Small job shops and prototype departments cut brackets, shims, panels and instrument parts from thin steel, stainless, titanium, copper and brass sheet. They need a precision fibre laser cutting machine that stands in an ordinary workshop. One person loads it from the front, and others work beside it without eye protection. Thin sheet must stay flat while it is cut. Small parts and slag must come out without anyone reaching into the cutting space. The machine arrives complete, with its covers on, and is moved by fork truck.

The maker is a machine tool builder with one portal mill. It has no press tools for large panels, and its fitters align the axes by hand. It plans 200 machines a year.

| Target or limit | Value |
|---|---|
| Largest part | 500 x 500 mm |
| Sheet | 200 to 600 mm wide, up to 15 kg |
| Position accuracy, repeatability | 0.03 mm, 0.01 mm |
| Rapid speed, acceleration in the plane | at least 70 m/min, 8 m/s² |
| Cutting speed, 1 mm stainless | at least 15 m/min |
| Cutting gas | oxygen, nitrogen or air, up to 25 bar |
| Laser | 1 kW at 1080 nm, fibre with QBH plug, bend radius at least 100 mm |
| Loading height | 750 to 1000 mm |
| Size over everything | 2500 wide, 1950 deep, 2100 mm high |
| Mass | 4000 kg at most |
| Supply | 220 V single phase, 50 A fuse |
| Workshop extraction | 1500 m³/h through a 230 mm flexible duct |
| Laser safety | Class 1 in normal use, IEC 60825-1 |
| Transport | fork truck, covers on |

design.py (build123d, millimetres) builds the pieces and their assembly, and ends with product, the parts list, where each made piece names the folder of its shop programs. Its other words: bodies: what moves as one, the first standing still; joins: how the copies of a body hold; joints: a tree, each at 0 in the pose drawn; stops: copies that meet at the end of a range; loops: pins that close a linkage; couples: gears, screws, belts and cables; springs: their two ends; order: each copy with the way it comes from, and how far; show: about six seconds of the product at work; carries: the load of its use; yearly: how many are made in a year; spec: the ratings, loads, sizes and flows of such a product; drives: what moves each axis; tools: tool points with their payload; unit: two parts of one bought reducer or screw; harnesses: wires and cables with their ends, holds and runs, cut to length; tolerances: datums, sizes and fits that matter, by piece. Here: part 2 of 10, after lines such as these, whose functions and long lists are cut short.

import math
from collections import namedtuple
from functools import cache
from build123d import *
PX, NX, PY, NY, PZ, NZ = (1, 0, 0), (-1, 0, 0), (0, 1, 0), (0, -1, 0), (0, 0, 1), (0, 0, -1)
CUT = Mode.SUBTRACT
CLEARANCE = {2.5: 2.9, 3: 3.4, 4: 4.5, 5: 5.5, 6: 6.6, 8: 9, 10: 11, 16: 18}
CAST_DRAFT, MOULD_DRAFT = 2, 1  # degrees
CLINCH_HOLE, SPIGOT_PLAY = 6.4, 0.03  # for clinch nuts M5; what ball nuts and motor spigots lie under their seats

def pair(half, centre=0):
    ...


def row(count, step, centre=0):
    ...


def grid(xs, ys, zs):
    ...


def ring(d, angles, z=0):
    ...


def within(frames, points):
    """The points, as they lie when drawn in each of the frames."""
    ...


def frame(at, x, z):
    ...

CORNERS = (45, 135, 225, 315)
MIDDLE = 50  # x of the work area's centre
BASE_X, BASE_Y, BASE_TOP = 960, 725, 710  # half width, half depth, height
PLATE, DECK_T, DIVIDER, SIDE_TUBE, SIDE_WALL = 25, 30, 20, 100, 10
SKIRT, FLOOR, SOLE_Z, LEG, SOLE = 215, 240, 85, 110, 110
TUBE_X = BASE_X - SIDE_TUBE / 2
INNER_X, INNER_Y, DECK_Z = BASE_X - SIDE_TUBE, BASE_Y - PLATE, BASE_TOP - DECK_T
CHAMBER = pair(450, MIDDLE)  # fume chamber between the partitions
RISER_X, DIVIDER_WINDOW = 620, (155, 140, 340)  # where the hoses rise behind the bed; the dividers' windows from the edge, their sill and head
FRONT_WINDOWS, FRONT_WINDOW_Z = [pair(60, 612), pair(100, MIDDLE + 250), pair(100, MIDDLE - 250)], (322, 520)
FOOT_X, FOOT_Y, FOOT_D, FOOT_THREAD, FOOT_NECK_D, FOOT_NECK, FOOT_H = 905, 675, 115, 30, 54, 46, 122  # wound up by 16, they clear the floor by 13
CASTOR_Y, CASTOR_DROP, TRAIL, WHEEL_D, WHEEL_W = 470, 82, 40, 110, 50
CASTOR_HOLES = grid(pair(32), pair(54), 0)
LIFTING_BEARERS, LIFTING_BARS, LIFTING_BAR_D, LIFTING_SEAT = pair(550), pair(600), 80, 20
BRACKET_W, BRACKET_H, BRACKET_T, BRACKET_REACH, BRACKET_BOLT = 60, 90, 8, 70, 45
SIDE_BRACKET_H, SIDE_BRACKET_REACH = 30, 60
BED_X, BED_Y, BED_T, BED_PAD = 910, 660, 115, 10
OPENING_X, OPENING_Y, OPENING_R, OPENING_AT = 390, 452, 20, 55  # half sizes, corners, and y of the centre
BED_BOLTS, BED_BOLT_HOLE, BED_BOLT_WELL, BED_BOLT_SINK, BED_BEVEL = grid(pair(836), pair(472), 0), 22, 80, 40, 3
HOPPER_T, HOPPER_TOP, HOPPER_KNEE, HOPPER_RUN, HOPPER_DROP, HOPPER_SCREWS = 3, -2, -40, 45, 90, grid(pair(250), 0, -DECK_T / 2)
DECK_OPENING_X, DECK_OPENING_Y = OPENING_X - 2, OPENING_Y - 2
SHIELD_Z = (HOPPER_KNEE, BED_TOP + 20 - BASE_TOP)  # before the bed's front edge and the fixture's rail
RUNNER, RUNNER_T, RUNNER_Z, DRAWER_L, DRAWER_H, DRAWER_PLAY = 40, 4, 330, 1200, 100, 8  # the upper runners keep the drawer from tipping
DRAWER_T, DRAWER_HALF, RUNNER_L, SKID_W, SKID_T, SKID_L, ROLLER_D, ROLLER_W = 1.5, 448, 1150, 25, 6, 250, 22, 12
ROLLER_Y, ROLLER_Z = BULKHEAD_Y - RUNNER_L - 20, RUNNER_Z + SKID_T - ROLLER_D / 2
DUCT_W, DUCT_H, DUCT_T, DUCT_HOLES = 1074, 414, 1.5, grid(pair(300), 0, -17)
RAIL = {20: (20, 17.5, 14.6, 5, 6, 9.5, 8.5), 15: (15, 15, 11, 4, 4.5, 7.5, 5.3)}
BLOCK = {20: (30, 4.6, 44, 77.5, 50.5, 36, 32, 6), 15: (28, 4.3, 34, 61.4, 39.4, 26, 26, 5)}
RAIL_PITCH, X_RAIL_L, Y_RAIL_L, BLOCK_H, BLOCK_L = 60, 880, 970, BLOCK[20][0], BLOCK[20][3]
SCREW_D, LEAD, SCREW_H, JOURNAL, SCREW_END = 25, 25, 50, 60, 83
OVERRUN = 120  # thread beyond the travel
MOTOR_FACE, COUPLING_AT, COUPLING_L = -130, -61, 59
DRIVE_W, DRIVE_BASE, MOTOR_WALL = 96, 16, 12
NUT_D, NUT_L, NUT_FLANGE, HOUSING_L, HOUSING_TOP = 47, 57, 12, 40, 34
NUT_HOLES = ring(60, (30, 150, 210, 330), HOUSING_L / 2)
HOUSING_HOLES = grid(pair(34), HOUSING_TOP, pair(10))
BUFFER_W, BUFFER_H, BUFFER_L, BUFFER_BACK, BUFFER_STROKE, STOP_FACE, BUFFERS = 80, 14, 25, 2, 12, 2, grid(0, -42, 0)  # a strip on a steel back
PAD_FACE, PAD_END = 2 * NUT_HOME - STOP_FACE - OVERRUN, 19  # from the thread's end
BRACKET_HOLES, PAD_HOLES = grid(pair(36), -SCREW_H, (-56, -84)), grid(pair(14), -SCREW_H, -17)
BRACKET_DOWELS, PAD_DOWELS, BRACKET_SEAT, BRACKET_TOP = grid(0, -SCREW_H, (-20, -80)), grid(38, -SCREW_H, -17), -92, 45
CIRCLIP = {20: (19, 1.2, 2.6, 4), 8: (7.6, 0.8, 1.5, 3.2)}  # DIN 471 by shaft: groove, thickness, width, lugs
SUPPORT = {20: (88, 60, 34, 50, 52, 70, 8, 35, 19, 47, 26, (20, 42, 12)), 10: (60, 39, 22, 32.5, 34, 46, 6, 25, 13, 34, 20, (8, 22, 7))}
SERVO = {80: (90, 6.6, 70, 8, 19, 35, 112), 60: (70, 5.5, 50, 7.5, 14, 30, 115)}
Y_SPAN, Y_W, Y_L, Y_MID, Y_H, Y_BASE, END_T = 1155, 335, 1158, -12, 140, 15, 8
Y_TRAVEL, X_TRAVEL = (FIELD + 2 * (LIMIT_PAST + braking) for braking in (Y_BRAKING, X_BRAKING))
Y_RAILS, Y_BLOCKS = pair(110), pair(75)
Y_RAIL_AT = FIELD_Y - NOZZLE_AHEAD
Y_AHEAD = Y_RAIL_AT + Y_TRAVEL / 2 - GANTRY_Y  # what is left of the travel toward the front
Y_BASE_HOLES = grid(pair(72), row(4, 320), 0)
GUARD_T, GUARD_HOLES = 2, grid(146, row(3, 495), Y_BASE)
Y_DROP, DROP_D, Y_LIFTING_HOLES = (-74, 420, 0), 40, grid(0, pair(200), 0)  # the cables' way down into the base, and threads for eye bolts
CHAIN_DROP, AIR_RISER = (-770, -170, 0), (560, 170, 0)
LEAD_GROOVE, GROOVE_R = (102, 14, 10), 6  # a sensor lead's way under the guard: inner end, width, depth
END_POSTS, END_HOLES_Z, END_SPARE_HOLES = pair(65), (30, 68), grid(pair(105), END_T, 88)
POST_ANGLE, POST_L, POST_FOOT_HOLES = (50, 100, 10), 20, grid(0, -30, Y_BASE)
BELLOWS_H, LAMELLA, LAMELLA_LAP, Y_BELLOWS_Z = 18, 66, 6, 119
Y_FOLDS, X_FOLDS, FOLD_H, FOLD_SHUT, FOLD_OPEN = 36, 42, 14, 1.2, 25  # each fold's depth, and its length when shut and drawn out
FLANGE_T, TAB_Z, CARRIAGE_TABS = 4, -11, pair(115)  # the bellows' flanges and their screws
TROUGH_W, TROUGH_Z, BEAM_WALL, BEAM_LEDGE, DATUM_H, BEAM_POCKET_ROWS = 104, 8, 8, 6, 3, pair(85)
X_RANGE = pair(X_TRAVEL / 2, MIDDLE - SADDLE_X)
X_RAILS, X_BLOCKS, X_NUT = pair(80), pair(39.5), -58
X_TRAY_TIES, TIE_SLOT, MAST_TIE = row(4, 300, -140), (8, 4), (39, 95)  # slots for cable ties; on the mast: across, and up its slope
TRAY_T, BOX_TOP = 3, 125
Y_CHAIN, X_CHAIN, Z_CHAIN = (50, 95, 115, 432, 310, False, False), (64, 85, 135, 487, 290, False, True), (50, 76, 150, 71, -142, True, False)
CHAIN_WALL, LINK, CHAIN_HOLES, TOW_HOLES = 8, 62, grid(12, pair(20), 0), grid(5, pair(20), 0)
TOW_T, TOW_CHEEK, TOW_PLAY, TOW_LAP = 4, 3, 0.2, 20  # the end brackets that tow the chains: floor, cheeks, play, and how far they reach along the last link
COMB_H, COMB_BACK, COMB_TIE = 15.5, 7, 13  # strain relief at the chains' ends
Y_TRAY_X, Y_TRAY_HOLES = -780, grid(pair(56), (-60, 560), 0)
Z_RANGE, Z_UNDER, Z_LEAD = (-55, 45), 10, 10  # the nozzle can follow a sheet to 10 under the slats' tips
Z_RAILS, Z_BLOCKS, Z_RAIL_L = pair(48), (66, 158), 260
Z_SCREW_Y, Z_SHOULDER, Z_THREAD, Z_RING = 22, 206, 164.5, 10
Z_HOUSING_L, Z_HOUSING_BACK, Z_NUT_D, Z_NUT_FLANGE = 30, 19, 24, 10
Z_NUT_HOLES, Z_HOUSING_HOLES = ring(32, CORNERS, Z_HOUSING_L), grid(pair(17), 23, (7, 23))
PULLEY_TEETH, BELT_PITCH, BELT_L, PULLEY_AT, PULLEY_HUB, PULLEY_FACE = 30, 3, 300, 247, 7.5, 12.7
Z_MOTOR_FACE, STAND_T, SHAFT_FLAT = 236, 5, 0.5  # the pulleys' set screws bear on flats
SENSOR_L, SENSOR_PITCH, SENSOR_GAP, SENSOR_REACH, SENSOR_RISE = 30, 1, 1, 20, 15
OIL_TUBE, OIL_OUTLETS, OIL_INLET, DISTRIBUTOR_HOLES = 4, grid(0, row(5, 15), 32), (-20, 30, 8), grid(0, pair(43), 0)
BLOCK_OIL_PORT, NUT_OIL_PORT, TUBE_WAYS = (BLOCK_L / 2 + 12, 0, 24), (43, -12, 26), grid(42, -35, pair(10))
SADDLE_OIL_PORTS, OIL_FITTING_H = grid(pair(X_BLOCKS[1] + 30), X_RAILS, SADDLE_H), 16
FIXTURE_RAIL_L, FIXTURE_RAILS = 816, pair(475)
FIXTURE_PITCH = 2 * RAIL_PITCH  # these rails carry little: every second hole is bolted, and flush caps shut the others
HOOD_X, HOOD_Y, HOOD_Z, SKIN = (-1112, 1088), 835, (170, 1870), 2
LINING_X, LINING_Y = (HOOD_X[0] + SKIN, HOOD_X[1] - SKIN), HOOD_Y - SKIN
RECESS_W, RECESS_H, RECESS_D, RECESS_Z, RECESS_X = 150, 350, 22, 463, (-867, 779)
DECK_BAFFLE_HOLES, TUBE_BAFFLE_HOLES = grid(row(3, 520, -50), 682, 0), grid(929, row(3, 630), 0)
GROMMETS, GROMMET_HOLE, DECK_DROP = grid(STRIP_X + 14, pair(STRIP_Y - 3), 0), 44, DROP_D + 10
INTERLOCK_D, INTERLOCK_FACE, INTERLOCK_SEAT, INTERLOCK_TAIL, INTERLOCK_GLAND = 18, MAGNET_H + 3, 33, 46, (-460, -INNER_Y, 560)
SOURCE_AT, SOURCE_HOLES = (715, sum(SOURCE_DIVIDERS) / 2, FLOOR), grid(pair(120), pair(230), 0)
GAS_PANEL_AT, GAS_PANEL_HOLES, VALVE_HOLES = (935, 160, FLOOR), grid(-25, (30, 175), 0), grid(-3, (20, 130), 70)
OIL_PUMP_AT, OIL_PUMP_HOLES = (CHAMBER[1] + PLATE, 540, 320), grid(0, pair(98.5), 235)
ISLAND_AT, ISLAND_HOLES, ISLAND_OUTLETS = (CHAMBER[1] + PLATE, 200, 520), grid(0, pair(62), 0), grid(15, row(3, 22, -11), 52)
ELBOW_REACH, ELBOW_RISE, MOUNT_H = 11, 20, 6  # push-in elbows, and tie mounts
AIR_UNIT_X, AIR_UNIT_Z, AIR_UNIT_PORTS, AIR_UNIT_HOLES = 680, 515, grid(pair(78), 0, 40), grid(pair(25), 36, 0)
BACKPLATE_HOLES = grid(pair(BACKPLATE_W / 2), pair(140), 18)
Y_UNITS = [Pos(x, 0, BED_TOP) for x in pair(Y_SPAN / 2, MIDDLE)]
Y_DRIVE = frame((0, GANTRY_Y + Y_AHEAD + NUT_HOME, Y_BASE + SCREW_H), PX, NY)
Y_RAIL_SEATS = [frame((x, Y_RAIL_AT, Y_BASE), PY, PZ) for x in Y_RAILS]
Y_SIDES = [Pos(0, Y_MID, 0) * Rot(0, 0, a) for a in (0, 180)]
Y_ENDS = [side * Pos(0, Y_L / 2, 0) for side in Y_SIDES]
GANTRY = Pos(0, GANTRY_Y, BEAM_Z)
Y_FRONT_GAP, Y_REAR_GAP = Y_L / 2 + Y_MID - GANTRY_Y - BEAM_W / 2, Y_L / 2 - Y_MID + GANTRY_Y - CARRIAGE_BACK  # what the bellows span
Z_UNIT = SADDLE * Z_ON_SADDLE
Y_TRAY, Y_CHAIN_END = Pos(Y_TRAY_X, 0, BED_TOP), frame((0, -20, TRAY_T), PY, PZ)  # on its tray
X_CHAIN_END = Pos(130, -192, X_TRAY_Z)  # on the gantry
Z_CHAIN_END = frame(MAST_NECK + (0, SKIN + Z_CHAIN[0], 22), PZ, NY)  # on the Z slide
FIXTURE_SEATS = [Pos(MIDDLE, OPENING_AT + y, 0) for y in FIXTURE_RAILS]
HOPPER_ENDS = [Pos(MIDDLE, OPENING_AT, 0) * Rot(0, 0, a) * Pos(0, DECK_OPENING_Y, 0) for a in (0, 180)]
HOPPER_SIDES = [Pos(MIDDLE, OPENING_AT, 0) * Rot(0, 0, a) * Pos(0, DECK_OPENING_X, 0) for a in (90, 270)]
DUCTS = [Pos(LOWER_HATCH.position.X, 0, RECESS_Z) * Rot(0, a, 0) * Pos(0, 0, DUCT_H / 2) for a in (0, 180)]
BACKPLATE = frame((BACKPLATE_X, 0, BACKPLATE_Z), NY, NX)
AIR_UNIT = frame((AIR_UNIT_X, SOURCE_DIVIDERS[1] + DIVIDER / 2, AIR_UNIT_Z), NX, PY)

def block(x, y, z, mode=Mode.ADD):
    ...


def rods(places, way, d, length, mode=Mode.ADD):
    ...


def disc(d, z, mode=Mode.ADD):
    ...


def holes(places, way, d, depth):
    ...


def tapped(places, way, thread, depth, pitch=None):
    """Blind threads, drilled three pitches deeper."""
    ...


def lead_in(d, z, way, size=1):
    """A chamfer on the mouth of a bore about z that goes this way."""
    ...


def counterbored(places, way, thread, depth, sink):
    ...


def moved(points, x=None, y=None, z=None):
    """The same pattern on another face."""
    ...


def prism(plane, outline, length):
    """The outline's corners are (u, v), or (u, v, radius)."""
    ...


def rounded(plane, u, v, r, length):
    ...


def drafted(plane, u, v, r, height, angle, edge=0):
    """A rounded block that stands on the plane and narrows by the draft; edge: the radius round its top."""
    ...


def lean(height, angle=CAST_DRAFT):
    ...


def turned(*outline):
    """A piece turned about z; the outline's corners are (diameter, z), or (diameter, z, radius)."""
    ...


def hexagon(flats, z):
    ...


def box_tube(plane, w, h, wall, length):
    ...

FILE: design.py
def folded(plane, path, t, length, radii=None):
    """Sheet folded along a path, the metal on its left; inside radii of one thickness unless given."""
    face = [Vector(p) for p in path]
    ways = [(b - a).normalized() for a, b in zip(face, face[1:])]
    lefts = [Vector(-w.Y, w.X) for w in ways]
    back = [p + (a + b) * (t / (1 + a.dot(b))) for p, a, b in zip(face, [lefts[0], *lefts], [*lefts, lefts[-1]])]
    with BuildPart() as sheet:
        with BuildSketch(plane.offset(length[0])) as section:
            Polygon(*face, *back[::-1], align=None)
            for k, r in enumerate(radii or [t] * (len(path) - 2), 1):
                inner, outer = (back[k], face[k]) if ways[k - 1].cross(ways[k]).Z > 0 else (face[k], back[k])
                fillet(section.vertices().sort_by_distance(inner)[0], r)
                fillet(section.vertices().sort_by_distance(outer)[0], r + t)
        extrude(amount=length[1] - length[0], dir=plane.z_dir)
    return sheet.part


def sheet_side(sheet, way):
    """The faces of one side of a sheet: the largest that looks this way, and those that follow it round the bends."""
    side = [sheet.faces().filter_by(lambda f: f.normal_at().dot(Vector(way)) > 0.999).sort_by(SortBy.AREA)[-1]]
    for face in side:
        side += [f for f in sheet.faces() if f not in side and any(f.normal_at(e @ 0.5).dot(face.normal_at(e @ 0.5)) > 0.999 for e in f.edges() if e in face.edges())]
    return side


def break_edges(sheet, way, size, free=lambda edge: True):
    """Chamfers the free cut edges on one side of a sheet, but not its round holes. A size of 0 leaves the sheet as cut."""
    if size:
        rims = [e for face in sheet_side(sheet, way) for e in face.edges()]
        chamfer([e for e in rims if rims.count(e) == 1 and not e.is_closed and free(e)], size)


def pan(x, y, walls, t):
    """A folded tray that stands on z = 0; walls: their heights at -x, +x, -y, +y (0 for none). The corners are relieved."""
    relief = 2 * t + 0.5
    inset = [relief if h else 0 for h in walls]
    gap = [t + 0.5 if h else 0 for h in walls]

    def section(ends, heights):
        return [(ends[0], heights[0])] * bool(heights[0]) + [(ends[0], 0), (ends[1], 0)] + [(ends[1], heights[1])] * bool(heights[1])

    with BuildPart() as tray:
        add(folded(Plane.XZ, section(x, walls[:2]), t, (inset[3] - y[1], -inset[2] - y[0])))
        add(folded(Plane.YZ, section(y, walls[2:]), t, (x[0] + inset[0], x[1] - inset[1])))
        for edge, inward, h in zip(x, (t, -t), walls[:2]):
            if h:
                block((edge, edge + inward), (y[0] + gap[2], y[1] - gap[3]), (relief, h))
        for edge, inward, h in zip(y, (t, -t), walls[2:]):
            if h:
                block(x, (edge, edge + inward), (relief, h))
    return tray.part


def lid(x, y, top, walls, t):
    """The same tray, open downward."""
    return pan(x, y, walls, t).mirror(Plane.XY.offset(top / 2))


def rail_holes(length, z=0, pitch=RAIL_PITCH):
    return grid(row(int((length - 12) // pitch) + 1, pitch), 0, z)


def block_holes(size, rise=0):
    top, *_, along, across, _ = BLOCK[size]
    return grid(pair(along / 2), pair(across / 2), top + rise)


def fixed_support_holes(size, rise=0):
    _, _, axis, _, _, across, _, length, along, *_ = SUPPORT[size]
    return grid(pair(across / 2), rise - axis, pair(along / 2, -2 - length / 2))


def free_support_holes(size, rise=0):
    _, _, axis, _, _, across, *_, bearing = SUPPORT[size]
    return grid(pair(across / 2), rise - axis, bearing[2] / 2)


def chain_ends(sizes):
    """A chain's bolted and towed end, each on the face that lies on its bracket: x toward the bend, z into the chain."""
    height, _, radius, _, end, bolted_inside, towed_inside = sizes
    return (frame((0, 0, height), PX, NZ) if bolted_inside else Location(),
            Pos(end, 0, 2 * radius) if towed_inside else frame((end, 0, 2 * radius + height), PX, NZ))


LARGE_INSERTS = [*moved(within(Y_UNITS, Y_BASE_HOLES), z=0), *grid((-396, 213, 820), pair(622), 0)]
SMALL_INSERTS = [*within(FIXTURE_SEATS, rail_holes(FIXTURE_RAIL_L, 0, FIXTURE_PITCH)), *moved(within([Y_TRAY], Y_TRAY_HOLES + within([Y_CHAIN_END], CHAIN_HOLES)), z=0), *grid(888, row(5, 210), 0)]
LIFTING_INSERTS, CABLE_DROPS = moved(within(Y_UNITS, grid(0, pair(360), 0)), z=0), [*moved(within(Y_UNITS, [Y_DROP]), z=0), CHAIN_DROP]
INSERT = {16: (30, 60), 8: (18, 30), 5: (12, 22)}  # diameter and length, by thread
CHAINS = [Y_TRAY * Y_CHAIN_END, GANTRY * X_CHAIN_END, Z_UNIT * Z_CHAIN_END]
BOLTED_ENDS, TOWED_ENDS = ([place * chain_ends(sizes)[k] for place, sizes in zip(CHAINS, (Y_CHAIN, X_CHAIN, Z_CHAIN))] for k in (0, 1))
TOW_SEATS, OWN_COMB = [end * Pos(0, 0, -TOW_T) for end in TOWED_ENDS], Pos(-6, 0, -TOW_T) * Rot(0, 0, 180)
TOW_TAILS = (Y_AHEAD + COMB_TIE, X_RANGE[1] + 3, 3 - Z_RANGE[0])  # each end bracket guides the lines this far, to its comb
COMBS = [seat * Pos(-COMB_BACK - tail, 0, 0) for seat, tail in zip(TOW_SEATS, TOW_TAILS)]
MAST_NUTS = within([Z_UNIT.inverse() * BOLTED_ENDS[2]], moved(CHAIN_HOLES, z=-2 * SKIN))


def tow_holes(k, bracket):
    """Threads for the towed end of the k-th chain, in the bracket that stands there."""
    seat = bracket.inverse() * TOW_SEATS[k]
    holes(within([seat], TOW_HOLES), -seat.z_axis.direction, 5, TRAY_T)


def tie_slots(seats, across):
    """Slots for cable ties, beside bundles that run along x of the seats."""
    with Locations(*[seat * Pos(0, y, 0) for seat in seats for y in across]):
        Box(*TIE_SLOT, 2 * TRAY_T, mode=CUT)


# Standard parts


@cache
def cap_screw(d, length):
    head, key = {2.5: (4.5, 2), 3: (5.5, 2.5), 4: (7, 3), 5: (8.5, 4), 6: (10, 5), 8: (13, 6), 16: (24, 14)}[d]
    with BuildPart() as screw:
        disc(d, (-length, 0))
        disc(head, (0, d))
        add(hexagon(key, (0.45 * d, d)), mode=CUT)
    return screw.part


@cache
def button_screw(d, length):
    with BuildPart() as screw:
        add(turned((0, -length), (d, -length), (d, 0), (1.9 * d, 0), (1.72 * d, 0.22 * d), (0.8 * d, 0.55 * d), (0, 0.55 * d)))
        add(hexagon(0.6 * d, (0.2 * d, d)), mode=CUT)
    return screw.part


@cache
def countersunk_screw(d, length):
    with BuildPart() as screw:
        add(turned((0, -length), (d, -length), (d, -0.62 * d), (2.24 * d, 0), (0, 0)))
        add(hexagon(0.625 * d, (-0.45 * d, 0)), mode=CUT)
    return screw.part


@cache
def hexagon_bolt(d, length):
    with BuildPart() as bolt:
        disc(d, (-length, 0))
        add(hexagon(1.5 * d, (0, 0.625 * d)))
    return bolt.part


@cache
def set_screw(d, length):
    with BuildPart() as screw:
        disc(d, (-length, 0))
        add(hexagon(d / 2, (-d / 2, 0)), mode=CUT)
    return screw.part


def nut(d, flats, height):
    with BuildPart() as piece:
        add(hexagon(flats, (0, height)))
        disc(d, (0, height), CUT)
    return piece.part


def sleeve(bore, d, z):
    with BuildPart() as piece:
        disc(d, z)
        disc(bore, z, CUT)
    return piece.part


def dowel(d, length):
    with BuildPart() as pin:
        disc(d, (0, length))
        chamfer(pin.edges().filter_by(GeomType.CIRCLE), 0.1 * d)
    return pin.part


def make_small_dowel():
    return dowel(6, 20)


def make_large_dowel():
    return dowel(8, 24)


def circlip(shaft):
    groove, t, width, lug = CIRCLIP[shaft]
    with BuildPart() as clip:
        with BuildSketch():
            with Locations((0, 0.2 * width)):
                Circle(groove / 2 + 0.8 * width)
            Rectangle(2.6 * lug, groove / 2 + lug, align=(Align.CENTER, Align.MAX))
            Circle(groove / 2 + lug, mode=Mode.INTERSECT)
            Circle(groove / 2, mode=CUT)
            Rectangle(0.7 * lug, groove, align=(Align.CENTER, Align.MAX), mode=CUT)
            with Locations(*[(x, -groove / 2 - 0.3 * lug) for x in pair(0.85 * lug)]):
                Circle(0.2 * lug, mode=CUT)
        extrude(amount=t)
    return clip.part


def o_ring(bore, cord):
    with BuildPart() as piece:
        Torus((bore + cord) / 2, cord / 2)
    return piece.part


def tube_fitting(thread, stud, flats, height, bore):
    with BuildPart() as fitting:
        disc(thread, (-stud, 0))
        add(hexagon(flats, (0, 5)))
        disc(flats - 1, (5, height))
        disc(bore, (-stud, height), CUT)
    return fitting.part


def push_in_elbow(d, bore):
    """It stands on z = 0, and its tube leaves along x."""
    with BuildPart() as elbow:
        add(hexagon(d + 1, (0, 4)))
        disc(d, (4, ELBOW_REACH + d / 2))
        rods([(0, 0, ELBOW_REACH)], PX, d - 1, ELBOW_RISE)
        disc(bore + 1, (0, ELBOW_REACH + bore / 2 + 0.5), CUT)
        holes([(0, 0, ELBOW_REACH)], PX, bore, ELBOW_RISE)
    return elbow.part


def make_tie_mount():  # the bundle runs along x
    with BuildPart() as mount:
        add(rounded(Plane.XY, pair(10), pair(15), 2, (0, 2)))
        block(pair(5), pair(9), (2, MOUNT_H))
        block(pair(2.75), pair(9), (2, 4), CUT)
    return mount.part


def make_clinch_nut():
    return turned((5, -0.9), (CLINCH_HOLE, -0.9), (CLINCH_HOLE, 0), (8.7, 0), (8.7, 2), (5, 2))


def make_limit_sensor():  # its face looks to +z
    return turned((0, 0), (8, 0), (8, -SENSOR_L), (5, -SENSOR_L), (4, -SENSOR_L - 3), (0, -SENSOR_L - 3))


def make_sensor_nut():
    return nut(8, 13, 4)


# Base


def end_wall():
    leg = BASE_X - LEG
    outline = [(-BASE_X, SOLE_Z), (-leg, SOLE_Z), (-leg, SKIRT), (leg, SKIRT), (leg, SOLE_Z), (BASE_X, SOLE_Z), (BASE_X, BASE_TOP), (-BASE_X, BASE_TOP)]
    with BuildPart() as wall:
        add(prism(Plane.XZ, outline, pair(PLATE / 2)))
        for x in pair(FOOT_X):  # the open ends of the lower tubes
            add(rounded(Plane.XZ, pair(37, x), (160, 216), 3, pair(PLATE)), mode=CUT)
    return wall.part


def make_front_plate():
    with BuildPart() as plate:
        add(end_wall())
        for x in FRONT_WINDOWS:
            add(rounded(Plane.XZ, x, FRONT_WINDOW_Z, 3, pair(PLATE)), mode=CUT)
    return plate.part


def make_rear_plate():
    with BuildPart() as plate:
        add(end_wall())
        add(rounded(Plane.XZ, CHAMBER, (RUNNER_Z - 20, 620), 10, pair(PLATE)), mode=CUT)  # drawer and fume
        for x in RECESS_X:  # supply lines
            add(rounded(Plane.XZ, pair(60, x), (330, 590), 10, pair(PLATE)), mode=CUT)
        tapped(moved(within(DUCTS, DUCT_HOLES), y=-PLATE / 2), PY, 5, 11)
        holes(moved([INTERLOCK_GLAND], y=PLATE / 2), NY, 16, PLATE)
    return plate.part


def make_floor_plate():
    with BuildPart() as plate:
        block(pair(INNER_X), pair(INNER_Y), (-PLATE, 0))
        holes(moved(within([Pos(SOURCE_AT)], SOURCE_HOLES), z=0), NZ, 6, PLATE)
    return plate.part


def make_deck_plate():
    with BuildPart() as plate:
        block(pair(INNER_X), pair(INNER_Y), (-DECK_T, 0))
        block(pair(DECK_OPENING_X, MIDDLE), pair(DECK_OPENING_Y, OPENING_AT), (-DECK_T, 0), CUT)
        holes(BED_BOLTS, NZ, 16, DECK_T)
        for edge in HOPPER_ENDS + HOPPER_SIDES:
            tapped(within([edge], HOPPER_SCREWS), edge.y_axis.direction, 6, 12)
        holes([(x, s * y, 0) for x, y, _ in DECK_BAFFLE_HOLES for s in (-1, 1)], NZ, 5, DECK_T)
        holes([*CABLE_DROPS, AIR_RISER], NZ, DECK_DROP, DECK_T)
        add(rounded(Plane.XY, pair(60, RISER_X), (-BASE_Y, -BED_Y), 15, (-DECK_T, 0)), mode=CUT)
    return plate.part


def partition():
    with BuildPart() as plate:
        block(pair(PLATE / 2), pair(INNER_Y), (0, DECK_Z - FLOOR))
        add(rounded(Plane.YZ, (570, 670), (30, 90), 20, pair(PLATE)), mode=CUT)  # cable passage
        holes([(PLATE / 2, ROLLER_Y, ROLLER_Z - FLOOR)], NX, 10, PLATE)
    return plate.part


def make_left_partition():
    return partition()


def make_right_partition():
    with BuildPart() as plate:
        add(partition())
        for (_, y, z), places in ((OIL_PUMP_AT, OIL_PUMP_HOLES), (ISLAND_AT, ISLAND_HOLES)):
            holes(within([Pos(PLATE / 2, y, z - FLOOR)], places), NX, 6, PLATE)
    return plate.part


def make_bulkhead():
    with BuildPart() as plate:
        block(pair(CHAMBER[1] - MIDDLE), (0, PLATE), (0, DECK_Z - FLOOR))
    return plate.part


def divider(depth):
    under_tube, height = BASE_TOP - SIDE_TUBE - FLOOR, DECK_Z - FLOOR
    with BuildPart() as plate:
        add(prism(Plane.XZ, [(0, 0), (0, under_tube), (-SIDE_TUBE, under_tube), (-SIDE_TUBE, height), (-depth, height), (-depth, 0)], pair(DIVIDER / 2)))
        add(rounded(Plane.XZ, pair(45, -DIVIDER_WINDOW[0]), DIVIDER_WINDOW[1:], 20, pair(DIVIDER)), mode=CUT)
    return plate.part


def make_source_divider():
    with BuildPart() as plate:
        add(divider(BASE_X - CHAMBER[1] - PLATE))
        holes([(x - BASE_X, DIVIDER / 2, z - FLOOR) for x, _, z in within([AIR_UNIT], AIR_UNIT_HOLES)], NY, 6, DIVIDER)
    return plate.part


def make_electric_divider():
    with BuildPart() as plate:
        add(divider(BASE_X + CHAMBER[0] - PLATE))
        add(rounded(Plane.XZ, (-226, -160), (-30, 65), 15, pair(DIVIDER)), mode=CUT)  # cable passage
        holes([(-x - BASE_X, DIVIDER / 2, z - FLOOR) for x, _, z in within([BACKPLATE], BACKPLATE_HOLES[:2])], NY, 6, DIVIDER)
    return plate.part


def side_tube():
    return box_tube(Plane.XZ, SIDE_TUBE, SIDE_TUBE, SIDE_WALL, pair(INNER_Y))


def make_upper_tube():
    with BuildPart() as tube:
        add(side_tube())
        holes(within([Pos(-TUBE_X, 0, SIDE_TUBE / 2)], TUBE_BAFFLE_HOLES), NZ, 5, SIDE_WALL)
    return tube.part


def make_lower_tube():
    with BuildPart() as tube:
        add(side_tube())
        holes(within([Pos(0, y, -SIDE_TUBE / 2) for y in pair(CASTOR_Y)], CASTOR_HOLES), PZ, 8, SIDE_WALL)
        holes(within([Pos(GAS_PANEL_AT[0] - TUBE_X, GAS_PANEL_AT[1], SIDE_TUBE / 2)], GAS_PANEL_HOLES), NZ, 6, SIDE_WALL)
    return tube.part


def make_lifting_bearer():
    with BuildPart() as bearer:
        block(pair(INNER_X), pair(PLATE / 2), (0, SIDE_TUBE - PLATE))
        holes(grid(LIFTING_BARS, -PLATE / 2, LIFTING_SEAT - LIFTING_BAR_D / 2 - 1), PY, LIFTING_BAR_D + 2, PLATE)
    return bearer.part


def make_sole():
    with BuildPart() as sole:
        block(pair(LEG / 2), (INNER_Y - FOOT_Y - SOLE, INNER_Y - FOOT_Y), (0, PLATE))
        disc(FOOT_THREAD, (0, PLATE), CUT)
    return sole.part


def make_leg_cheek():
    with BuildPart() as cheek:
        block(pair(SIDE_TUBE / 2), (0, DIVIDER), (0, FLOOR - SIDE_TUBE - SOLE_Z - PLATE))
    return cheek.part


def make_leg_web():
    with BuildPart() as web:
        block(pair((LEG - SIDE_TUBE) / 2), pair(SOLE / 2), (0, SKIRT - SOLE_Z - PLATE))
    return web.part


def make_front_pad():
    with BuildPart() as pad:
        block(pair(32), (0, 10), pair(40))
        holes([(0, 10, -12)], NY, 6, 10)
    return pad.part


def make_side_pad():
    with BuildPart() as pad:
        block((0, 10), pair(30), pair(20))
    return pad.part


def bed_pad(side):
    with BuildPart() as pad:
        block((-136, 108), (-142 * side, 240 * side), (0, BED_PAD))
        block((44, 108), (90 * side, 240 * side), (0, BED_PAD), CUT)
        disc(CLEARANCE[16], (0, BED_PAD), CUT)
    return pad.part


def make_bed_pad():
    return bed_pad(1)


def make_mirrored_bed_pad():
    return bed_pad(-1)


def make_bed_stop():
    with BuildPart() as stop:
        block((8, 28), pair(35), (0, 60))
        holes([(28, 0, 35)], NX, 12, 20)
    return stop.part


def angle_bracket(reach, height):
    t = BRACKET_T
    with BuildPart() as bracket:
        add(prism(Plane.YZ, [(0, -t), (reach, -t), (reach, 0), (t, 0), (t, height - t), (0, height - t)], pair(BRACKET_W / 2)))
        holes([(0, BRACKET_BOLT, 0)], NZ, 8, t)
    return bracket.part


def make_sill_bracket():
    return angle_bracket(BRACKET_REACH, BRACKET_H)


def make_side_bracket():
    return angle_bracket(SIDE_BRACKET_REACH, SIDE_BRACKET_H)


def make_drawer_runner():
    return prism(Plane.XZ, [(0, 0), (RUNNER, 0), (RUNNER, RUNNER_T), (RUNNER_T, RUNNER_T), (RUNNER_T, RUNNER), (0, RUNNER)], pair(RUNNER_L / 2))


def make_foot():
    with BuildPart() as foot:
        add(turned((0, 0), (FOOT_D, 0, 6), (FOOT_D, 20, 6), (FOOT_NECK_D, 26), (FOOT_NECK_D, FOOT_NECK), (FOOT_THREAD, FOOT_NECK), (FOOT_THREAD, FOOT_H - 3), (FOOT_THREAD - 6, FOOT_H), (0, FOOT_H)))
        for x in (23, -33):  # spanner flats
            block((x, x + 10), pair(30), (FOOT_NECK - 16, FOOT_NECK), CUT)
    return foot.part


def make_foot_nut():
    return nut(FOOT_THREAD, 46, 15)


def make_castor_fork():
    with BuildPart() as fork:
        add(rounded(Plane.XY, pair(50), pair(65), 10, (-8, 0)))
        holes(CASTOR_HOLES, NZ, 9, 8)
        disc(92, (-24, -8))
        for x in (-32, 26):
            add(prism(Plane.YZ, [(-36, -20), (TRAIL - 14, -CASTOR_DROP - 16), (TRAIL + 18, -CASTOR_DROP - 16), (36, -20)], (x, x + 6)))
        rods([(-36, TRAIL, -CASTOR_DROP)], PX, 20, 72)
    return fork.part


def make_castor_wheel():
    with BuildPart() as wheel:
        rods([(-WHEEL_W / 2, 0, 0)], PX, WHEEL_D, WHEEL_W)
        fillet(wheel.edges().filter_by(GeomType.CIRCLE), 5)
        rods([(-WHEEL_W / 2 - 1, 0, 0)], PX, 32, WHEEL_W + 2)  # hub
        holes([(-WHEEL_W, 0, 0)], PX, 20.1, 2 * WHEEL_W)
    return wheel.part


def make_granite_bed():
    with BuildPart() as bed:
        block(pair(BED_X), pair(BED_Y), (-BED_T, 0))
        chamfer(bed.edges().group_by(Axis.Z)[-1], BED_BEVEL)
        add(rounded(Plane.XY, pair(OPENING_X, MIDDLE), pair(OPENING_Y, OPENING_AT), OPENING_R, (-BED_T, 0)), mode=CUT)
        holes(BED_BOLTS, NZ, BED_BOLT_HOLE, BED_T)
        holes(BED_BOLTS, NZ, BED_BOLT_WELL, BED_BOLT_SINK)
        holes(CABLE_DROPS, NZ, DROP_D, BED_T)
        for places, (d, length) in ((LIFTING_INSERTS, INSERT[16]), (LARGE_INSERTS, INSERT[8]), (SMALL_INSERTS, INSERT[5])):
            holes(places, NZ, d + 0.2, length)
    return bed.part


def stone_insert(thread):
    d, length = INSERT[thread]
    with BuildPart() as insert:
        disc(d, (-length, 0))
        disc(thread, (4 - length, 0), CUT)
    return insert.part


def make_lifting_insert():
    return stone_insert(16)


def make_large_insert():
    return stone_insert(8)


def make_small_insert():
    return stone_insert(5)


def make_bed_washer():
    return sleeve(17, 60, (0, 6))


def hopper_sheet(half):
    """Its ends are mitred to its neighbours."""
    low, edge = HOPPER_KNEE - HOPPER_DROP, half - 4 * HOPPER_T
    slope = Plane((0, 0, HOPPER_KNEE), x_dir=PX, z_dir=(0, -HOPPER_DROP, HOPPER_RUN))
    start, run = -5 * HOPPER_T, math.hypot(HOPPER_RUN, HOPPER_DROP)
    with BuildPart() as sheet:
        add(folded(Plane.YZ, [(-HOPPER_RUN, low), (0, HOPPER_KNEE), (0, HOPPER_TOP)], HOPPER_T, pair(edge)))
        for s in (-1, 1):
            add(prism(slope, [(s * edge, start), (s * edge, start - run), (s * (edge - HOPPER_RUN), start - run)], pair(2 * HOPPER_T)), mode=CUT)
        holes(HOPPER_SCREWS, NY, CLEARANCE[6], HOPPER_T)
    return sheet.part


def make_hopper_end():
    return hopper_sheet(DECK_OPENING_X)


def make_hopper_side():
    return hopper_sheet(DECK_OPENING_Y)


def make_slag_shield():
    with BuildPart() as shield:
        add(rounded(Plane.XZ, pair(OPENING_X - OPENING_R - 5), SHIELD_Z, 3, (0, HOPPER_T)))
        holes(HOPPER_SCREWS, NY, CLEARANCE[6], HOPPER_T)
    return shield.part


def make_scrap_drawer():
    with BuildPart() as drawer:
        add(pan(pair(DRAWER_HALF), (-DRAWER_L, 0), [DRAWER_H] * 4, DRAWER_T))
        for x in pair(250):  # hand holes in the near end, and in the middle of both sides
            add(rounded(Plane.XZ, pair(55, x), (52, 82), 14, pair(5, DRAWER_L)), mode=CUT)
        add(rounded(Plane.YZ, pair(55, -DRAWER_L / 2), (52, 82), 14, pair(DRAWER_HALF)), mode=CUT)
    return drawer.part


def make_drawer_skid():
    with BuildPart() as skid:
        block(pair(SKID_W / 2), (-SKID_L, 0), (0, SKID_T))
    return skid.part


def make_roller_stud():
    with BuildPart() as stud:
        add(turned((0, -23), (10, -23), (10, 0), (17, 0), (17, 8), (13, 8), (13, 8.2 + ROLLER_W), (17, 8.2 + ROLLER_W), (17, 10 + ROLLER_W), (0, 10 + ROLLER_W)))
        add(hexagon(5, (6 + ROLLER_W, 10 + ROLLER_W)), mode=CUT)
    return stud.part


def make_roller_ring():
    return sleeve(13.05, ROLLER_D, (8.1, 8.1 + ROLLER_W))


def make_duct_half():
    depth, t = LINING_Y - BASE_Y - 1, DUCT_T
    with BuildPart() as duct:
        add(folded(Plane.XZ, [(DUCT_W / 2, 0.3 - DUCT_H / 2), (DUCT_W / 2, 0), (-DUCT_W / 2, 0), (-DUCT_W / 2, 0.3 - DUCT_H / 2)], t, (4, depth)))
        add(folded(Plane.YZ, [(0, -28), (0, 0), (-depth, 0)], t, pair(DUCT_W / 2 - 4)))
        holes(DUCT_HOLES, NY, 5.5, t)
    return duct.part


# Guides and drives


def rail_section(size, length, play):
    width, h, waist, *_ = RAIL[size]
    w, n = width / 2 + play, waist / 2 + play
    half = [(w, -play), (w, 0.45 * h), (n, 0.58 * h), (n, 0.68 * h), (w, 0.8 * h), (w, 0.95 * h + play), (w - 0.05 * h, h + play)]
    return prism(Plane.YZ, half + [(-y, z) for y, z in half[::-1]], pair(length / 2))


def profile_rail(size, length, pitch=RAIL_PITCH):
    _, h, _, _, hole, head, sink = RAIL[size]
    with BuildPart() as rail:
        add(rail_section(size, length, 0))
        with Locations(*rail_holes(length, h, pitch)):
            CounterBoreHole(hole / 2, head / 2, sink)
    return rail.part


@cache
def rail_block(size):
    top, under, width, length, steel, _, _, deep = BLOCK[size]
    with BuildPart() as runner:
        block(pair(steel / 2), pair(width / 2), (under, top))
        block(pair(length / 2), pair(width / 2 - 0.5), (under, top - 1))  # end caps and wipers
        add(rail_section(size, length, 0.15), mode=CUT)
        holes(block_holes(size), NZ, RAIL[size][3], deep)
    return runner.part


def make_y_rail():
    return profile_rail(20, Y_RAIL_L)


def make_x_rail():
    return profile_rail(20, X_RAIL_L)


def make_z_rail():
    return profile_rail(15, Z_RAIL_L)


def make_fixture_rail():
    return profile_rail(20, FIXTURE_RAIL_L, FIXTURE_PITCH)


def make_y_block():
    with BuildPart() as runner:
        add(rail_block(20))
        rods([BLOCK_OIL_PORT], NX, 9, 12)  # oil fitting
        holes([BLOCK_OIL_PORT], NX, 2.5, 16)
    return runner.part


def make_x_block():
    with BuildPart() as runner:
        add(rail_block(20))
        port = [(SADDLE_OIL_PORTS[-1][0] - X_BLOCKS[1], 0, BLOCK_H)]
        rods(port, NZ, 8, 1)  # sealed oil port in the end cap's top
        holes(port, NZ, 2.5, 6)
    return runner.part


def make_z_block():
    _, _, width, length, steel, *_ = BLOCK[15]
    with BuildPart() as carriage:
        add(rail_block(15))
        rods([((length + steel) / 4, -width / 2 + 0.5, 22)], NY, 5, 6)  # grease nipple in the end cap's outer side
    return carriage.part


def make_fixture_block():
    return rail_block(20)


def ball_screw(d, thread, journal, journal_l, drive, end, tail, tail_l, bearing_w):
    groove, clip, *_ = CIRCLIP[tail]
    with BuildPart() as screw:
        add(turned((0, -end), (drive, -end), (drive, -journal_l), (journal, -journal_l), (journal, 0), (d, 0), (d, thread), (tail, thread), (tail, thread + tail_l), (0, thread + tail_l)))
        rims = screw.edges().filter_by(GeomType.CIRCLE).sort_by(Axis.Z)
        chamfer([rims[0], rims[-1]], 0.5)
        add(sleeve(groove, d, (thread + bearing_w, thread + bearing_w + clip + 0.1)), mode=CUT)
    return screw.part


def make_y_screw():
    return ball_screw(SCREW_D, Y_TRAVEL + OVERRUN, 20, JOURNAL, 17, SCREW_END, 20, 16, SUPPORT[20][-1][2])


def make_x_screw():
    return ball_screw(SCREW_D, X_TRAVEL + OVERRUN, 20, JOURNAL, 17, SCREW_END, 20, 16, SUPPORT[20][-1][2])


def make_z_screw():
    journal, drive, end = PULLEY_AT - Z_SHOULDER, 8, 62
    with BuildPart() as screw:
        add(ball_screw(12, Z_THREAD, 10, journal, drive, end, 8, 10, SUPPORT[10][-1][2]))
        block((drive / 2 - SHAFT_FLAT, drive), pair(drive), (-end, -journal), CUT)
    return screw.part


def make_circlip():
    return circlip(20)


def make_z_circlip():
    return circlip(8)


def ball_nut(bore, d, length, flange, flats, t, places, hole):
    seat = places[0][2]
    with BuildPart() as piece:
        disc(flange, (seat, seat + t))
        block(pair(flange), pair(flats / 2), (seat, seat + t), Mode.INTERSECT)
        disc(d - SPIGOT_PLAY, (seat + t - length, seat))
        disc(bore, (seat + t - length, seat + t), CUT)
        holes(places, PZ, hole, t)
    return piece.part


def make_y_nut():
    x, _, z = NUT_OIL_PORT
    with BuildPart() as piece:
        add(ball_nut(SCREW_D, NUT_D, NUT_L, 74, 56, NUT_FLANGE, NUT_HOLES, 6.6))
        rods([(x + 5, 0, z)], NX, 10, 12)  # oil elbow
        rods([NUT_OIL_PORT], PY, 8, 12)
        holes([NUT_OIL_PORT], PY, 2.5, 12)
    return piece.part


def make_x_nut():
    return make_y_nut()


def make_z_nut():
    with BuildPart() as piece:
        add(ball_nut(12, Z_NUT_D, 38, 40, 30, Z_NUT_FLANGE, Z_NUT_HOLES, 4.5))
        holes([(0, 0, Z_HOUSING_L / 2)], PY, 2, Z_NUT_D)  # grease hole
    return piece.part


def make_grease_nipple():
    with BuildPart() as nipple:
        add(turned((1.5, -5), (6, -5), (6, 3), (4.5, 5), (4.5, 6), (6.5, 7.5), (4.5, 10), (1.5, 10)))
        add(hexagon(7, (0, 3)))
    return nipple.part


def support_block(size, z, places, bore, cover=0):
    width, height, axis, ears, top, _, screw, *_ = SUPPORT[size]
    with BuildPart() as housing:
        block(pair(width / 2), (-axis, ears - axis), z)
        block(pair(top / 2), (-axis, height - axis), z)
        holes(places, PY, CLEARANCE[screw], height)
        block(pair(top / 2 - 1), pair(top / 2 - 1), (z[0] - cover, z[1]))
        disc(bore, (z[0] - cover, z[1]), CUT)
    return housing.part


def fixed_support(size):
    *_, length, _, rings, _, _ = SUPPORT[size]
    return support_block(size, (-2 - length, -2), fixed_support_holes(size), 1.4 * size + 3.1, rings - length - 4)

def free_support(size):
    *_, length, (_, d, width) = SUPPORT[size]
    return support_block(size, pair(length / 2, width / 2), free_support_holes(size), d + 0.1)


def make_fixed_support():
    return fixed_support(20)


def make_fixed_bearing():
    return sleeve(20, 31, (-SUPPORT[20][9], 0))


def make_free_support():
    return free_support(20)


def make_free_bearing():
    bore, d, width = SUPPORT[20][-1]
    return sleeve(bore, d, (0, width))


def make_z_fixed_support():
    return fixed_support(10)


def make_z_fixed_bearing():
    return sleeve(10, 17, (-SUPPORT[10][9], 0))


def make_z_free_support():
    return free_support(10)


def make_z_free_bearing():
    bore, d, width = SUPPORT[10][-1]
    return sleeve(bore, d, (0, width))


def make_lock_nut():
    return nut(20, 30, 11)


def make_z_lock_nut():
    return nut(10, 14, 6)


def servo_case(size):
    circle, hole, spigot, flange, shaft, _, length = SERVO[size]
    with BuildPart() as case:
        block(pair(size / 2), pair(size / 2), (22 - length, 0))
        chamfer(case.edges().filter_by(Axis.Z), 0.06 * size)
        block(pair(size / 2 - 2), pair(size / 2 - 2), (-length, 22 - length))  # encoder
        holes(ring(circle + 1.6 * hole, CORNERS, -flange), NZ, 3.4 * hole, length)
        holes(ring(circle, CORNERS), NZ, hole, flange)
        disc(spigot - SPIGOT_PLAY, (0, 3))
        for z in (-0.55 * length, 14 - length):  # power and encoder sockets
            block(pair(0.15 * size), (0, 0.65 * size), pair(7, z))
        disc(shaft + 0.2, (-0.8 * length, 3), CUT)
    return case.part


def servo_shaft(size):
    *_, d, reach, length = SERVO[size]
    with BuildPart() as shaft:
        disc(d, (-0.75 * length, reach))
        chamfer(shaft.edges().group_by(Axis.Z)[-1], 0.5)
    return shaft.part


def make_servo_case():
    return servo_case(80)


def make_servo_shaft():
    return servo_shaft(80)


def make_z_servo_case():
    return servo_case(60)


def make_z_servo_shaft():
    *_, d, reach, _ = SERVO[60]
    with BuildPart() as shaft:
        add(servo_shaft(60))
        block(pair(d), (d / 2 - SHAFT_FLAT, d), (reach - 22, reach), CUT)
    return shaft.part


def make_coupling():
    with BuildPart() as coupling:
        disc(49, (-COUPLING_L, 0))
        for z in row(4, 4, -COUPLING_L / 2):
            add(sleeve(34, 50, pair(1, z)), mode=CUT)
        disc(17, (-22, 0), CUT)
        disc(30, (22 - COUPLING_L, -22), CUT)
        disc(19, (-COUPLING_L, 22 - COUPLING_L), CUT)
        for z in (-8, 8 - COUPLING_L):  # slits and their clamp screws
            block(pair(0.5), (0, 25), pair(8, z), CUT)
            holes([(10, 17, z)], PX, 8, 15)
    return coupling.part


def make_buffer():
    with BuildPart() as buffer:
        add(rounded(Plane.XY, pair(BUFFER_W / 2), pair(BUFFER_H / 2), 2, (0, BUFFER_L)))
        counterbored([(0, 0, BUFFER_L)], NZ, 4, BUFFER_L, BUFFER_L - BUFFER_BACK)
    return buffer.part


def bracket_casting(stock=0):
    """Foot, motor wall and two gussets, drawn upward from the underside; stock lies on the faces that are machined."""
    low, seat, wall, half = -SCREW_H - stock, DRIVE_BASE - SCREW_H, MOTOR_FACE + MOTOR_WALL - 1, DRIVE_W / 2
    floor, height, ends = seat - 2, BRACKET_TOP - low, bool(stock)
    side = [(low, MOTOR_FACE - stock - ends * lean(height)), (BRACKET_TOP, MOTOR_FACE - stock), (BRACKET_TOP, wall, 3), (25, wall + lean(BRACKET_TOP - 25), 10),
            (floor, BRACKET_SEAT - 8, 3), (floor, BRACKET_SEAT - 4), (seat + stock, BRACKET_SEAT - 2 + stock), (seat + stock, STOP_FACE + stock), (low, STOP_FACE + stock + ends * lean(seat + stock - low))]
    front = [(half + lean(stock), low), (half + lean(stock - height), BRACKET_TOP, 6)]
    with BuildPart() as casting:
        add(prism(Plane.YZ, side, pair(DRIVE_W)))
        add(prism(Plane.XY, front + [(-x, *rest) for x, *rest in front[::-1]], (2 * MOTOR_FACE, 20)), mode=Mode.INTERSECT)
        add(drafted(Plane.XZ.offset(-30), pair(half - 10), (wall + 1, BRACKET_SEAT + 10), 7, 30 - floor, CAST_DRAFT, 3), mode=CUT)
        add(prism(Plane.YZ, [(low, BRACKET_SEAT - 4), *side[5:]], pair(half - 5)))
    return casting.part


def make_motor_bracket():  # takes a servo 80 and a BK 20
    circle, _, spigot, *_ = SERVO[80]
    with BuildPart() as bracket:
        add(bracket_casting())
        disc(spigot, (MOTOR_FACE, MOTOR_FACE + 4), CUT)
        lead_in(spigot, MOTOR_FACE, PZ, 0.5)
        disc(56, (MOTOR_FACE, BRACKET_SEAT), CUT)
        holes(ring(circle, CORNERS, MOTOR_FACE), PZ, 6, MOTOR_WALL + 8)
        holes(fixed_support_holes(20), NY, 8, DRIVE_BASE)
        counterbored(moved(BRACKET_HOLES, y=DRIVE_BASE - SCREW_H), NY, 6, DRIVE_BASE, 7)
        holes(BRACKET_DOWELS, PY, 6, DRIVE_BASE)
        tapped(moved(BUFFERS, z=STOP_FACE), NZ, 4, 11)
    return bracket.part


def make_support_pad():  # takes a BF 20
    seat = DRIVE_BASE - SCREW_H
    with BuildPart() as pad:
        block(pair(DRIVE_W / 2), (-SCREW_H, seat), (PAD_FACE, PAD_END))
        holes(free_support_holes(20), NY, 8, DRIVE_BASE)
        counterbored(moved(PAD_HOLES, y=seat), NY, 6, DRIVE_BASE, 7)
        holes(PAD_DOWELS, PY, 6, DRIVE_BASE)
        tapped(moved(BUFFERS, z=PAD_FACE), PZ, 4, 11)
    return pad.part


def make_nut_housing():
    with BuildPart() as housing:
        block(pair(42), (3 - SCREW_H, HOUSING_TOP), pair(HOUSING_L / 2))
        disc(NUT_D, pair(HOUSING_L / 2), CUT)
        lead_in(NUT_D, HOUSING_L / 2, NZ, 0.5)
        holes(TUBE_WAYS, NX, 10, 84)  # for the oil tubes to the far blocks
        tapped(NUT_HOLES, NZ, 6, 15)
        tapped(HOUSING_HOLES, NY, 6, 14)
    return housing.part


def make_oil_distributor():
    with BuildPart() as bar:
        block(pair(8), pair(50), (0, 16))
        rods(OIL_OUTLETS, NZ, 11, 16)
        rods([OIL_INLET], PX, 11, 12)
        holes(OIL_OUTLETS, NZ, 2.5, 12)
        holes([OIL_INLET], PX, 2.5, 12)
        holes(DISTRIBUTOR_HOLES, PZ, CLEARANCE[4], 16)
    return bar.part


def make_oil_fitting():
    return tube_fitting(6, 5, 10, OIL_FITTING_H, 2.5)


def bellows(width, length, pleats):
    """Flat concertina under steel lamellas, along y from 0. The lamellas that it needs when drawn out lie stacked under those that show."""
    count = round(length / LAMELLA)
    step = length / count
    top = [p for k in range(1, count) for p in ((k * step - 3, BELLOWS_H), (k * step - 3, BELLOWS_H - 3), (k * step, BELLOWS_H - 3), (k * step, BELLOWS_H - 0.5))]
    folds = [(4 + (length - 8) * k / (2 * pleats), FOLD_H * (k % 2)) for k in range(2 * pleats + 1)]
    return prism(Plane.YZ, [(0, 0), *folds, (length, 0), (length, BELLOWS_H), *top[::-1], (0, BELLOWS_H)], pair(width / 2))


def comb(foot):
    """Its teeth point to +x."""
    with BuildPart() as plate:
        add(prism(Plane.XZ, [(-6, foot), (6, foot), (6, COMB_H - 1), (-6, COMB_H - 5)], pair(27)))
        for y in row(6, 10):
            add(prism(Plane.XZ, [(6, COMB_H - 3), (COMB_TIE + 9, COMB_H - 3), (COMB_TIE + 9, COMB_H), (9, COMB_H), (6, COMB_H - 1)], pair(2, y)))
    return plate.part


def drag_chain(sizes):
    """A closed chain. Its bolted end lies on z = 0 at x = 0; it runs to +x, bends up and comes back."""
    height, width, radius, run, end, *_ = sizes
    middle = height / 2 + radius
    links = round(math.pi * radius / LINK)

    def band(high, wide):
        with BuildPart() as piece:
            with BuildSketch(Plane.XZ):
                with Locations((run, middle)):
                    Circle(radius + high / 2)
                    Circle(radius - high / 2, mode=CUT)
                    Rectangle(2 * radius, 4 * radius, align=(Align.MAX, Align.CENTER), mode=CUT)
                for start, z in ((0, middle - radius), (end, middle + radius)):
                    with Locations((start, z)):
                        Rectangle(run - start, high, align=(Align.MIN, Align.CENTER))
            extrude(amount=wide / 2, both=True)
        return piece.part

    joints = [Pos(run, 0, middle) * Rot(0, 180 * (k + 0.5) / links, 0) * Pos(0, 0, radius) for k in range(links)]
    joints += [Pos(x, 0, z) for start, z in ((30, middle - radius), (end + 20, middle + radius)) for x in range(run - LINK // 2, start, -LINK)]
    with BuildPart() as chain:
        add(band(height, width))
        add(band(height - 2 * CHAIN_WALL, width - 20), mode=CUT)
        with Locations(*joints):
            add(box_tube(Plane.YZ, width + 4, height + 4, 4, pair(1.5)), mode=CUT)
        for y, way in zip(pair(width / 2), (PY, NY)):  # the links' pivots
            holes(within(joints, [(14, y, 0)]), way, 12, 1.5)
        seat = chain_ends(sizes)[0]
        holes(within([seat], CHAIN_HOLES), seat.z_axis.direction, 5.5, CHAIN_WALL)
        holes(within([seat], moved(CHAIN_HOLES, z=CHAIN_WALL)), seat.z_axis.direction, 12, height)
        add(seat * OWN_COMB * comb(TOW_T))
    return chain.part


def make_y_chain():
    return drag_chain(Y_CHAIN)


def make_x_chain():
    return drag_chain(X_CHAIN)


def make_z_chain():
    return drag_chain(Z_CHAIN)


def end_bracket(sizes, tail):
    """A chain's last link snaps onto pins in its cheeks, which are left out."""
    height, width, *_ = sizes
    floor, cheek = TOW_T - TOW_PLAY, height - 6
    with BuildPart() as bracket:
        add(prism(Plane.XZ, [(-tail, 0), (TOW_LAP, 0), (TOW_LAP, cheek, 8), (-3, cheek, 8), (-tail, COMB_H)], pair(width / 2 + TOW_CHEEK)))
        block((-tail, TOW_LAP), pair(width / 2 + TOW_PLAY), (floor, height), CUT)
        block((-tail - COMB_BACK, -tail), pair(27), (0, floor))
        add(Pos(-tail - COMB_BACK, 0, 0) * comb(0))
        with Locations(*moved(TOW_HOLES, z=floor)):
            CounterSinkHole(CLEARANCE[5] / 2, 5.6, floor, counter_sink_angle=90)
    return bracket.part


def make_y_chain_end():
    return end_bracket(Y_CHAIN, TOW_TAILS[0])


def make_x_chain_end():
    return end_bracket(X_CHAIN, TOW_TAILS[1])


def make_z_chain_end():
    return end_bracket(Z_CHAIN, TOW_TAILS[2])


# Y axes


def drive_holes(drive, travel):
    return within([drive], BRACKET_HOLES) + within([drive * Pos(0, 0, travel + OVERRUN)], PAD_HOLES)


def drive_dowels(drive, travel):
    return within([drive], BRACKET_DOWELS) + within([drive * Pos(0, 0, travel + OVERRUN)], PAD_DOWELS)


def make_y_base():
    with BuildPart() as base:
        block(pair(Y_W / 2), pair(Y_L / 2, Y_MID), (0, Y_BASE))
        block((Y_RAILS[1] + 10, Y_RAILS[1] + 18), pair(Y_RAIL_L / 2, Y_RAIL_AT), (0, Y_BASE + DATUM_H))  # datum shoulder of the rail bed 20
        counterbored(moved(Y_BASE_HOLES, z=Y_BASE), NZ, 8, Y_BASE, 9)
        holes(within(Y_RAIL_SEATS, rail_holes(Y_RAIL_L)), NZ, 5, Y_BASE)
        holes(within(Y_SIDES, GUARD_HOLES), NZ, 5, Y_BASE)
        holes(drive_holes(Y_DRIVE, Y_TRAVEL) + within([end * Pos(x, 0, 0) for end in Y_ENDS for x in END_POSTS], POST_FOOT_HOLES), NZ, 6, Y_BASE)
        holes(drive_dowels(Y_DRIVE, Y_TRAVEL), NZ, 6, Y_BASE)
        holes(Y_LIFTING_HOLES, PZ, 10, Y_BASE)
        holes([Y_DROP], PZ, DROP_D, Y_BASE)
        start, width, depth = LEAD_GROOVE
        add(rounded(Plane.XY, (start, Y_W), pair(width / 2, Y_DROP[1]), GROOVE_R, (Y_BASE - depth, Y_BASE)), mode=CUT)
    return base.part


def make_y_guard():
    with BuildPart() as guard:
        add(folded(Plane.XZ, [(-30, Y_BASE), (0, Y_BASE), (0, Y_H), (-14, Y_H)], GUARD_T, pair(Y_L / 2)))
        holes(within([Pos(-Y_W / 2, 0, 0)], GUARD_HOLES), PZ, 5.5, GUARD_T)
    return guard.part


def make_bellows_ledge():
    return folded(Plane.XZ, [(0, -14), (0, 0), (-12, 0)], 1.5, pair(Y_L / 2))


def make_sensor_rail():
    return folded(Plane.XZ, [(10, 30), (0, 30), (0, -30), (10, -30)], 1.5, pair(140))


def make_sensor_bracket():  # spot welded on x = 0
    with BuildPart() as bracket:
        add(folded(Plane.XZ, [(SENSOR_REACH + 10, 0), (0, 0), (0, -30)], SKIN, pair(12)))
        holes([(SENSOR_REACH, 0, 0)], NZ, 8.5, SKIN)  # sensor bracket M8
    return bracket.part


def make_end_post():
    foot, height, t = POST_ANGLE
    with BuildPart() as post:
        block(pair(POST_L / 2), (-t, 0), (Y_BASE, Y_BASE + height))
        block(pair(POST_L / 2), (-foot, 0), (Y_BASE, Y_BASE + t))
        holes(grid(0, 0, END_HOLES_Z), NY, 6, t)
        holes([(0, 0, Y_BELLOWS_Z + TAB_Z)], NY, 4, t)
        holes(POST_FOOT_HOLES, PZ, CLEARANCE[6], t)
    return post.part


def make_y_end_plate():
    with BuildPart() as plate:
        block(pair(Y_W / 2), (0, END_T), (0, Y_H))
        counterbored(grid(END_POSTS, END_T, END_HOLES_Z), NY, 6, END_T, 4)
        holes(END_SPARE_HOLES, NY, 5, END_T / 2)
        add(rounded(Plane.XZ, pair(82), (Y_BELLOWS_Z - 21, Y_BELLOWS_Z + 14), 6.5, (-FLANGE_T - 0.2, 0)), mode=CUT)  # room for the bellows' flange
    return plate.part


def y_bellows(length):
    """Two tabs are screwed to the carriage at y = 0, the far flange to the end posts."""
    with BuildPart() as cover:
        add(bellows(Y_W - 8, length, Y_FOLDS))
        for x in CARRIAGE_TABS:
            block(pair(15, x), (0, FLANGE_T), (TAB_Z - 8, 0))
        block(pair(76), (length, length + FLANGE_T), (TAB_Z - 8, 11))
        with Locations(*[Plane(p, z_dir=PY) for p in y_flange_holes(length)]):
            CounterSinkHole(CLEARANCE[4] / 2, 4.5, FLANGE_T, 90)
    return cover.part


def y_flange_holes(length):
    return grid(CARRIAGE_TABS, FLANGE_T, TAB_Z) + grid(END_POSTS, length + FLANGE_T, TAB_Z)


def make_y_front_bellows():
    return y_bellows(Y_FRONT_GAP)


def make_y_rear_bellows():
    return y_bellows(Y_REAR_GAP)
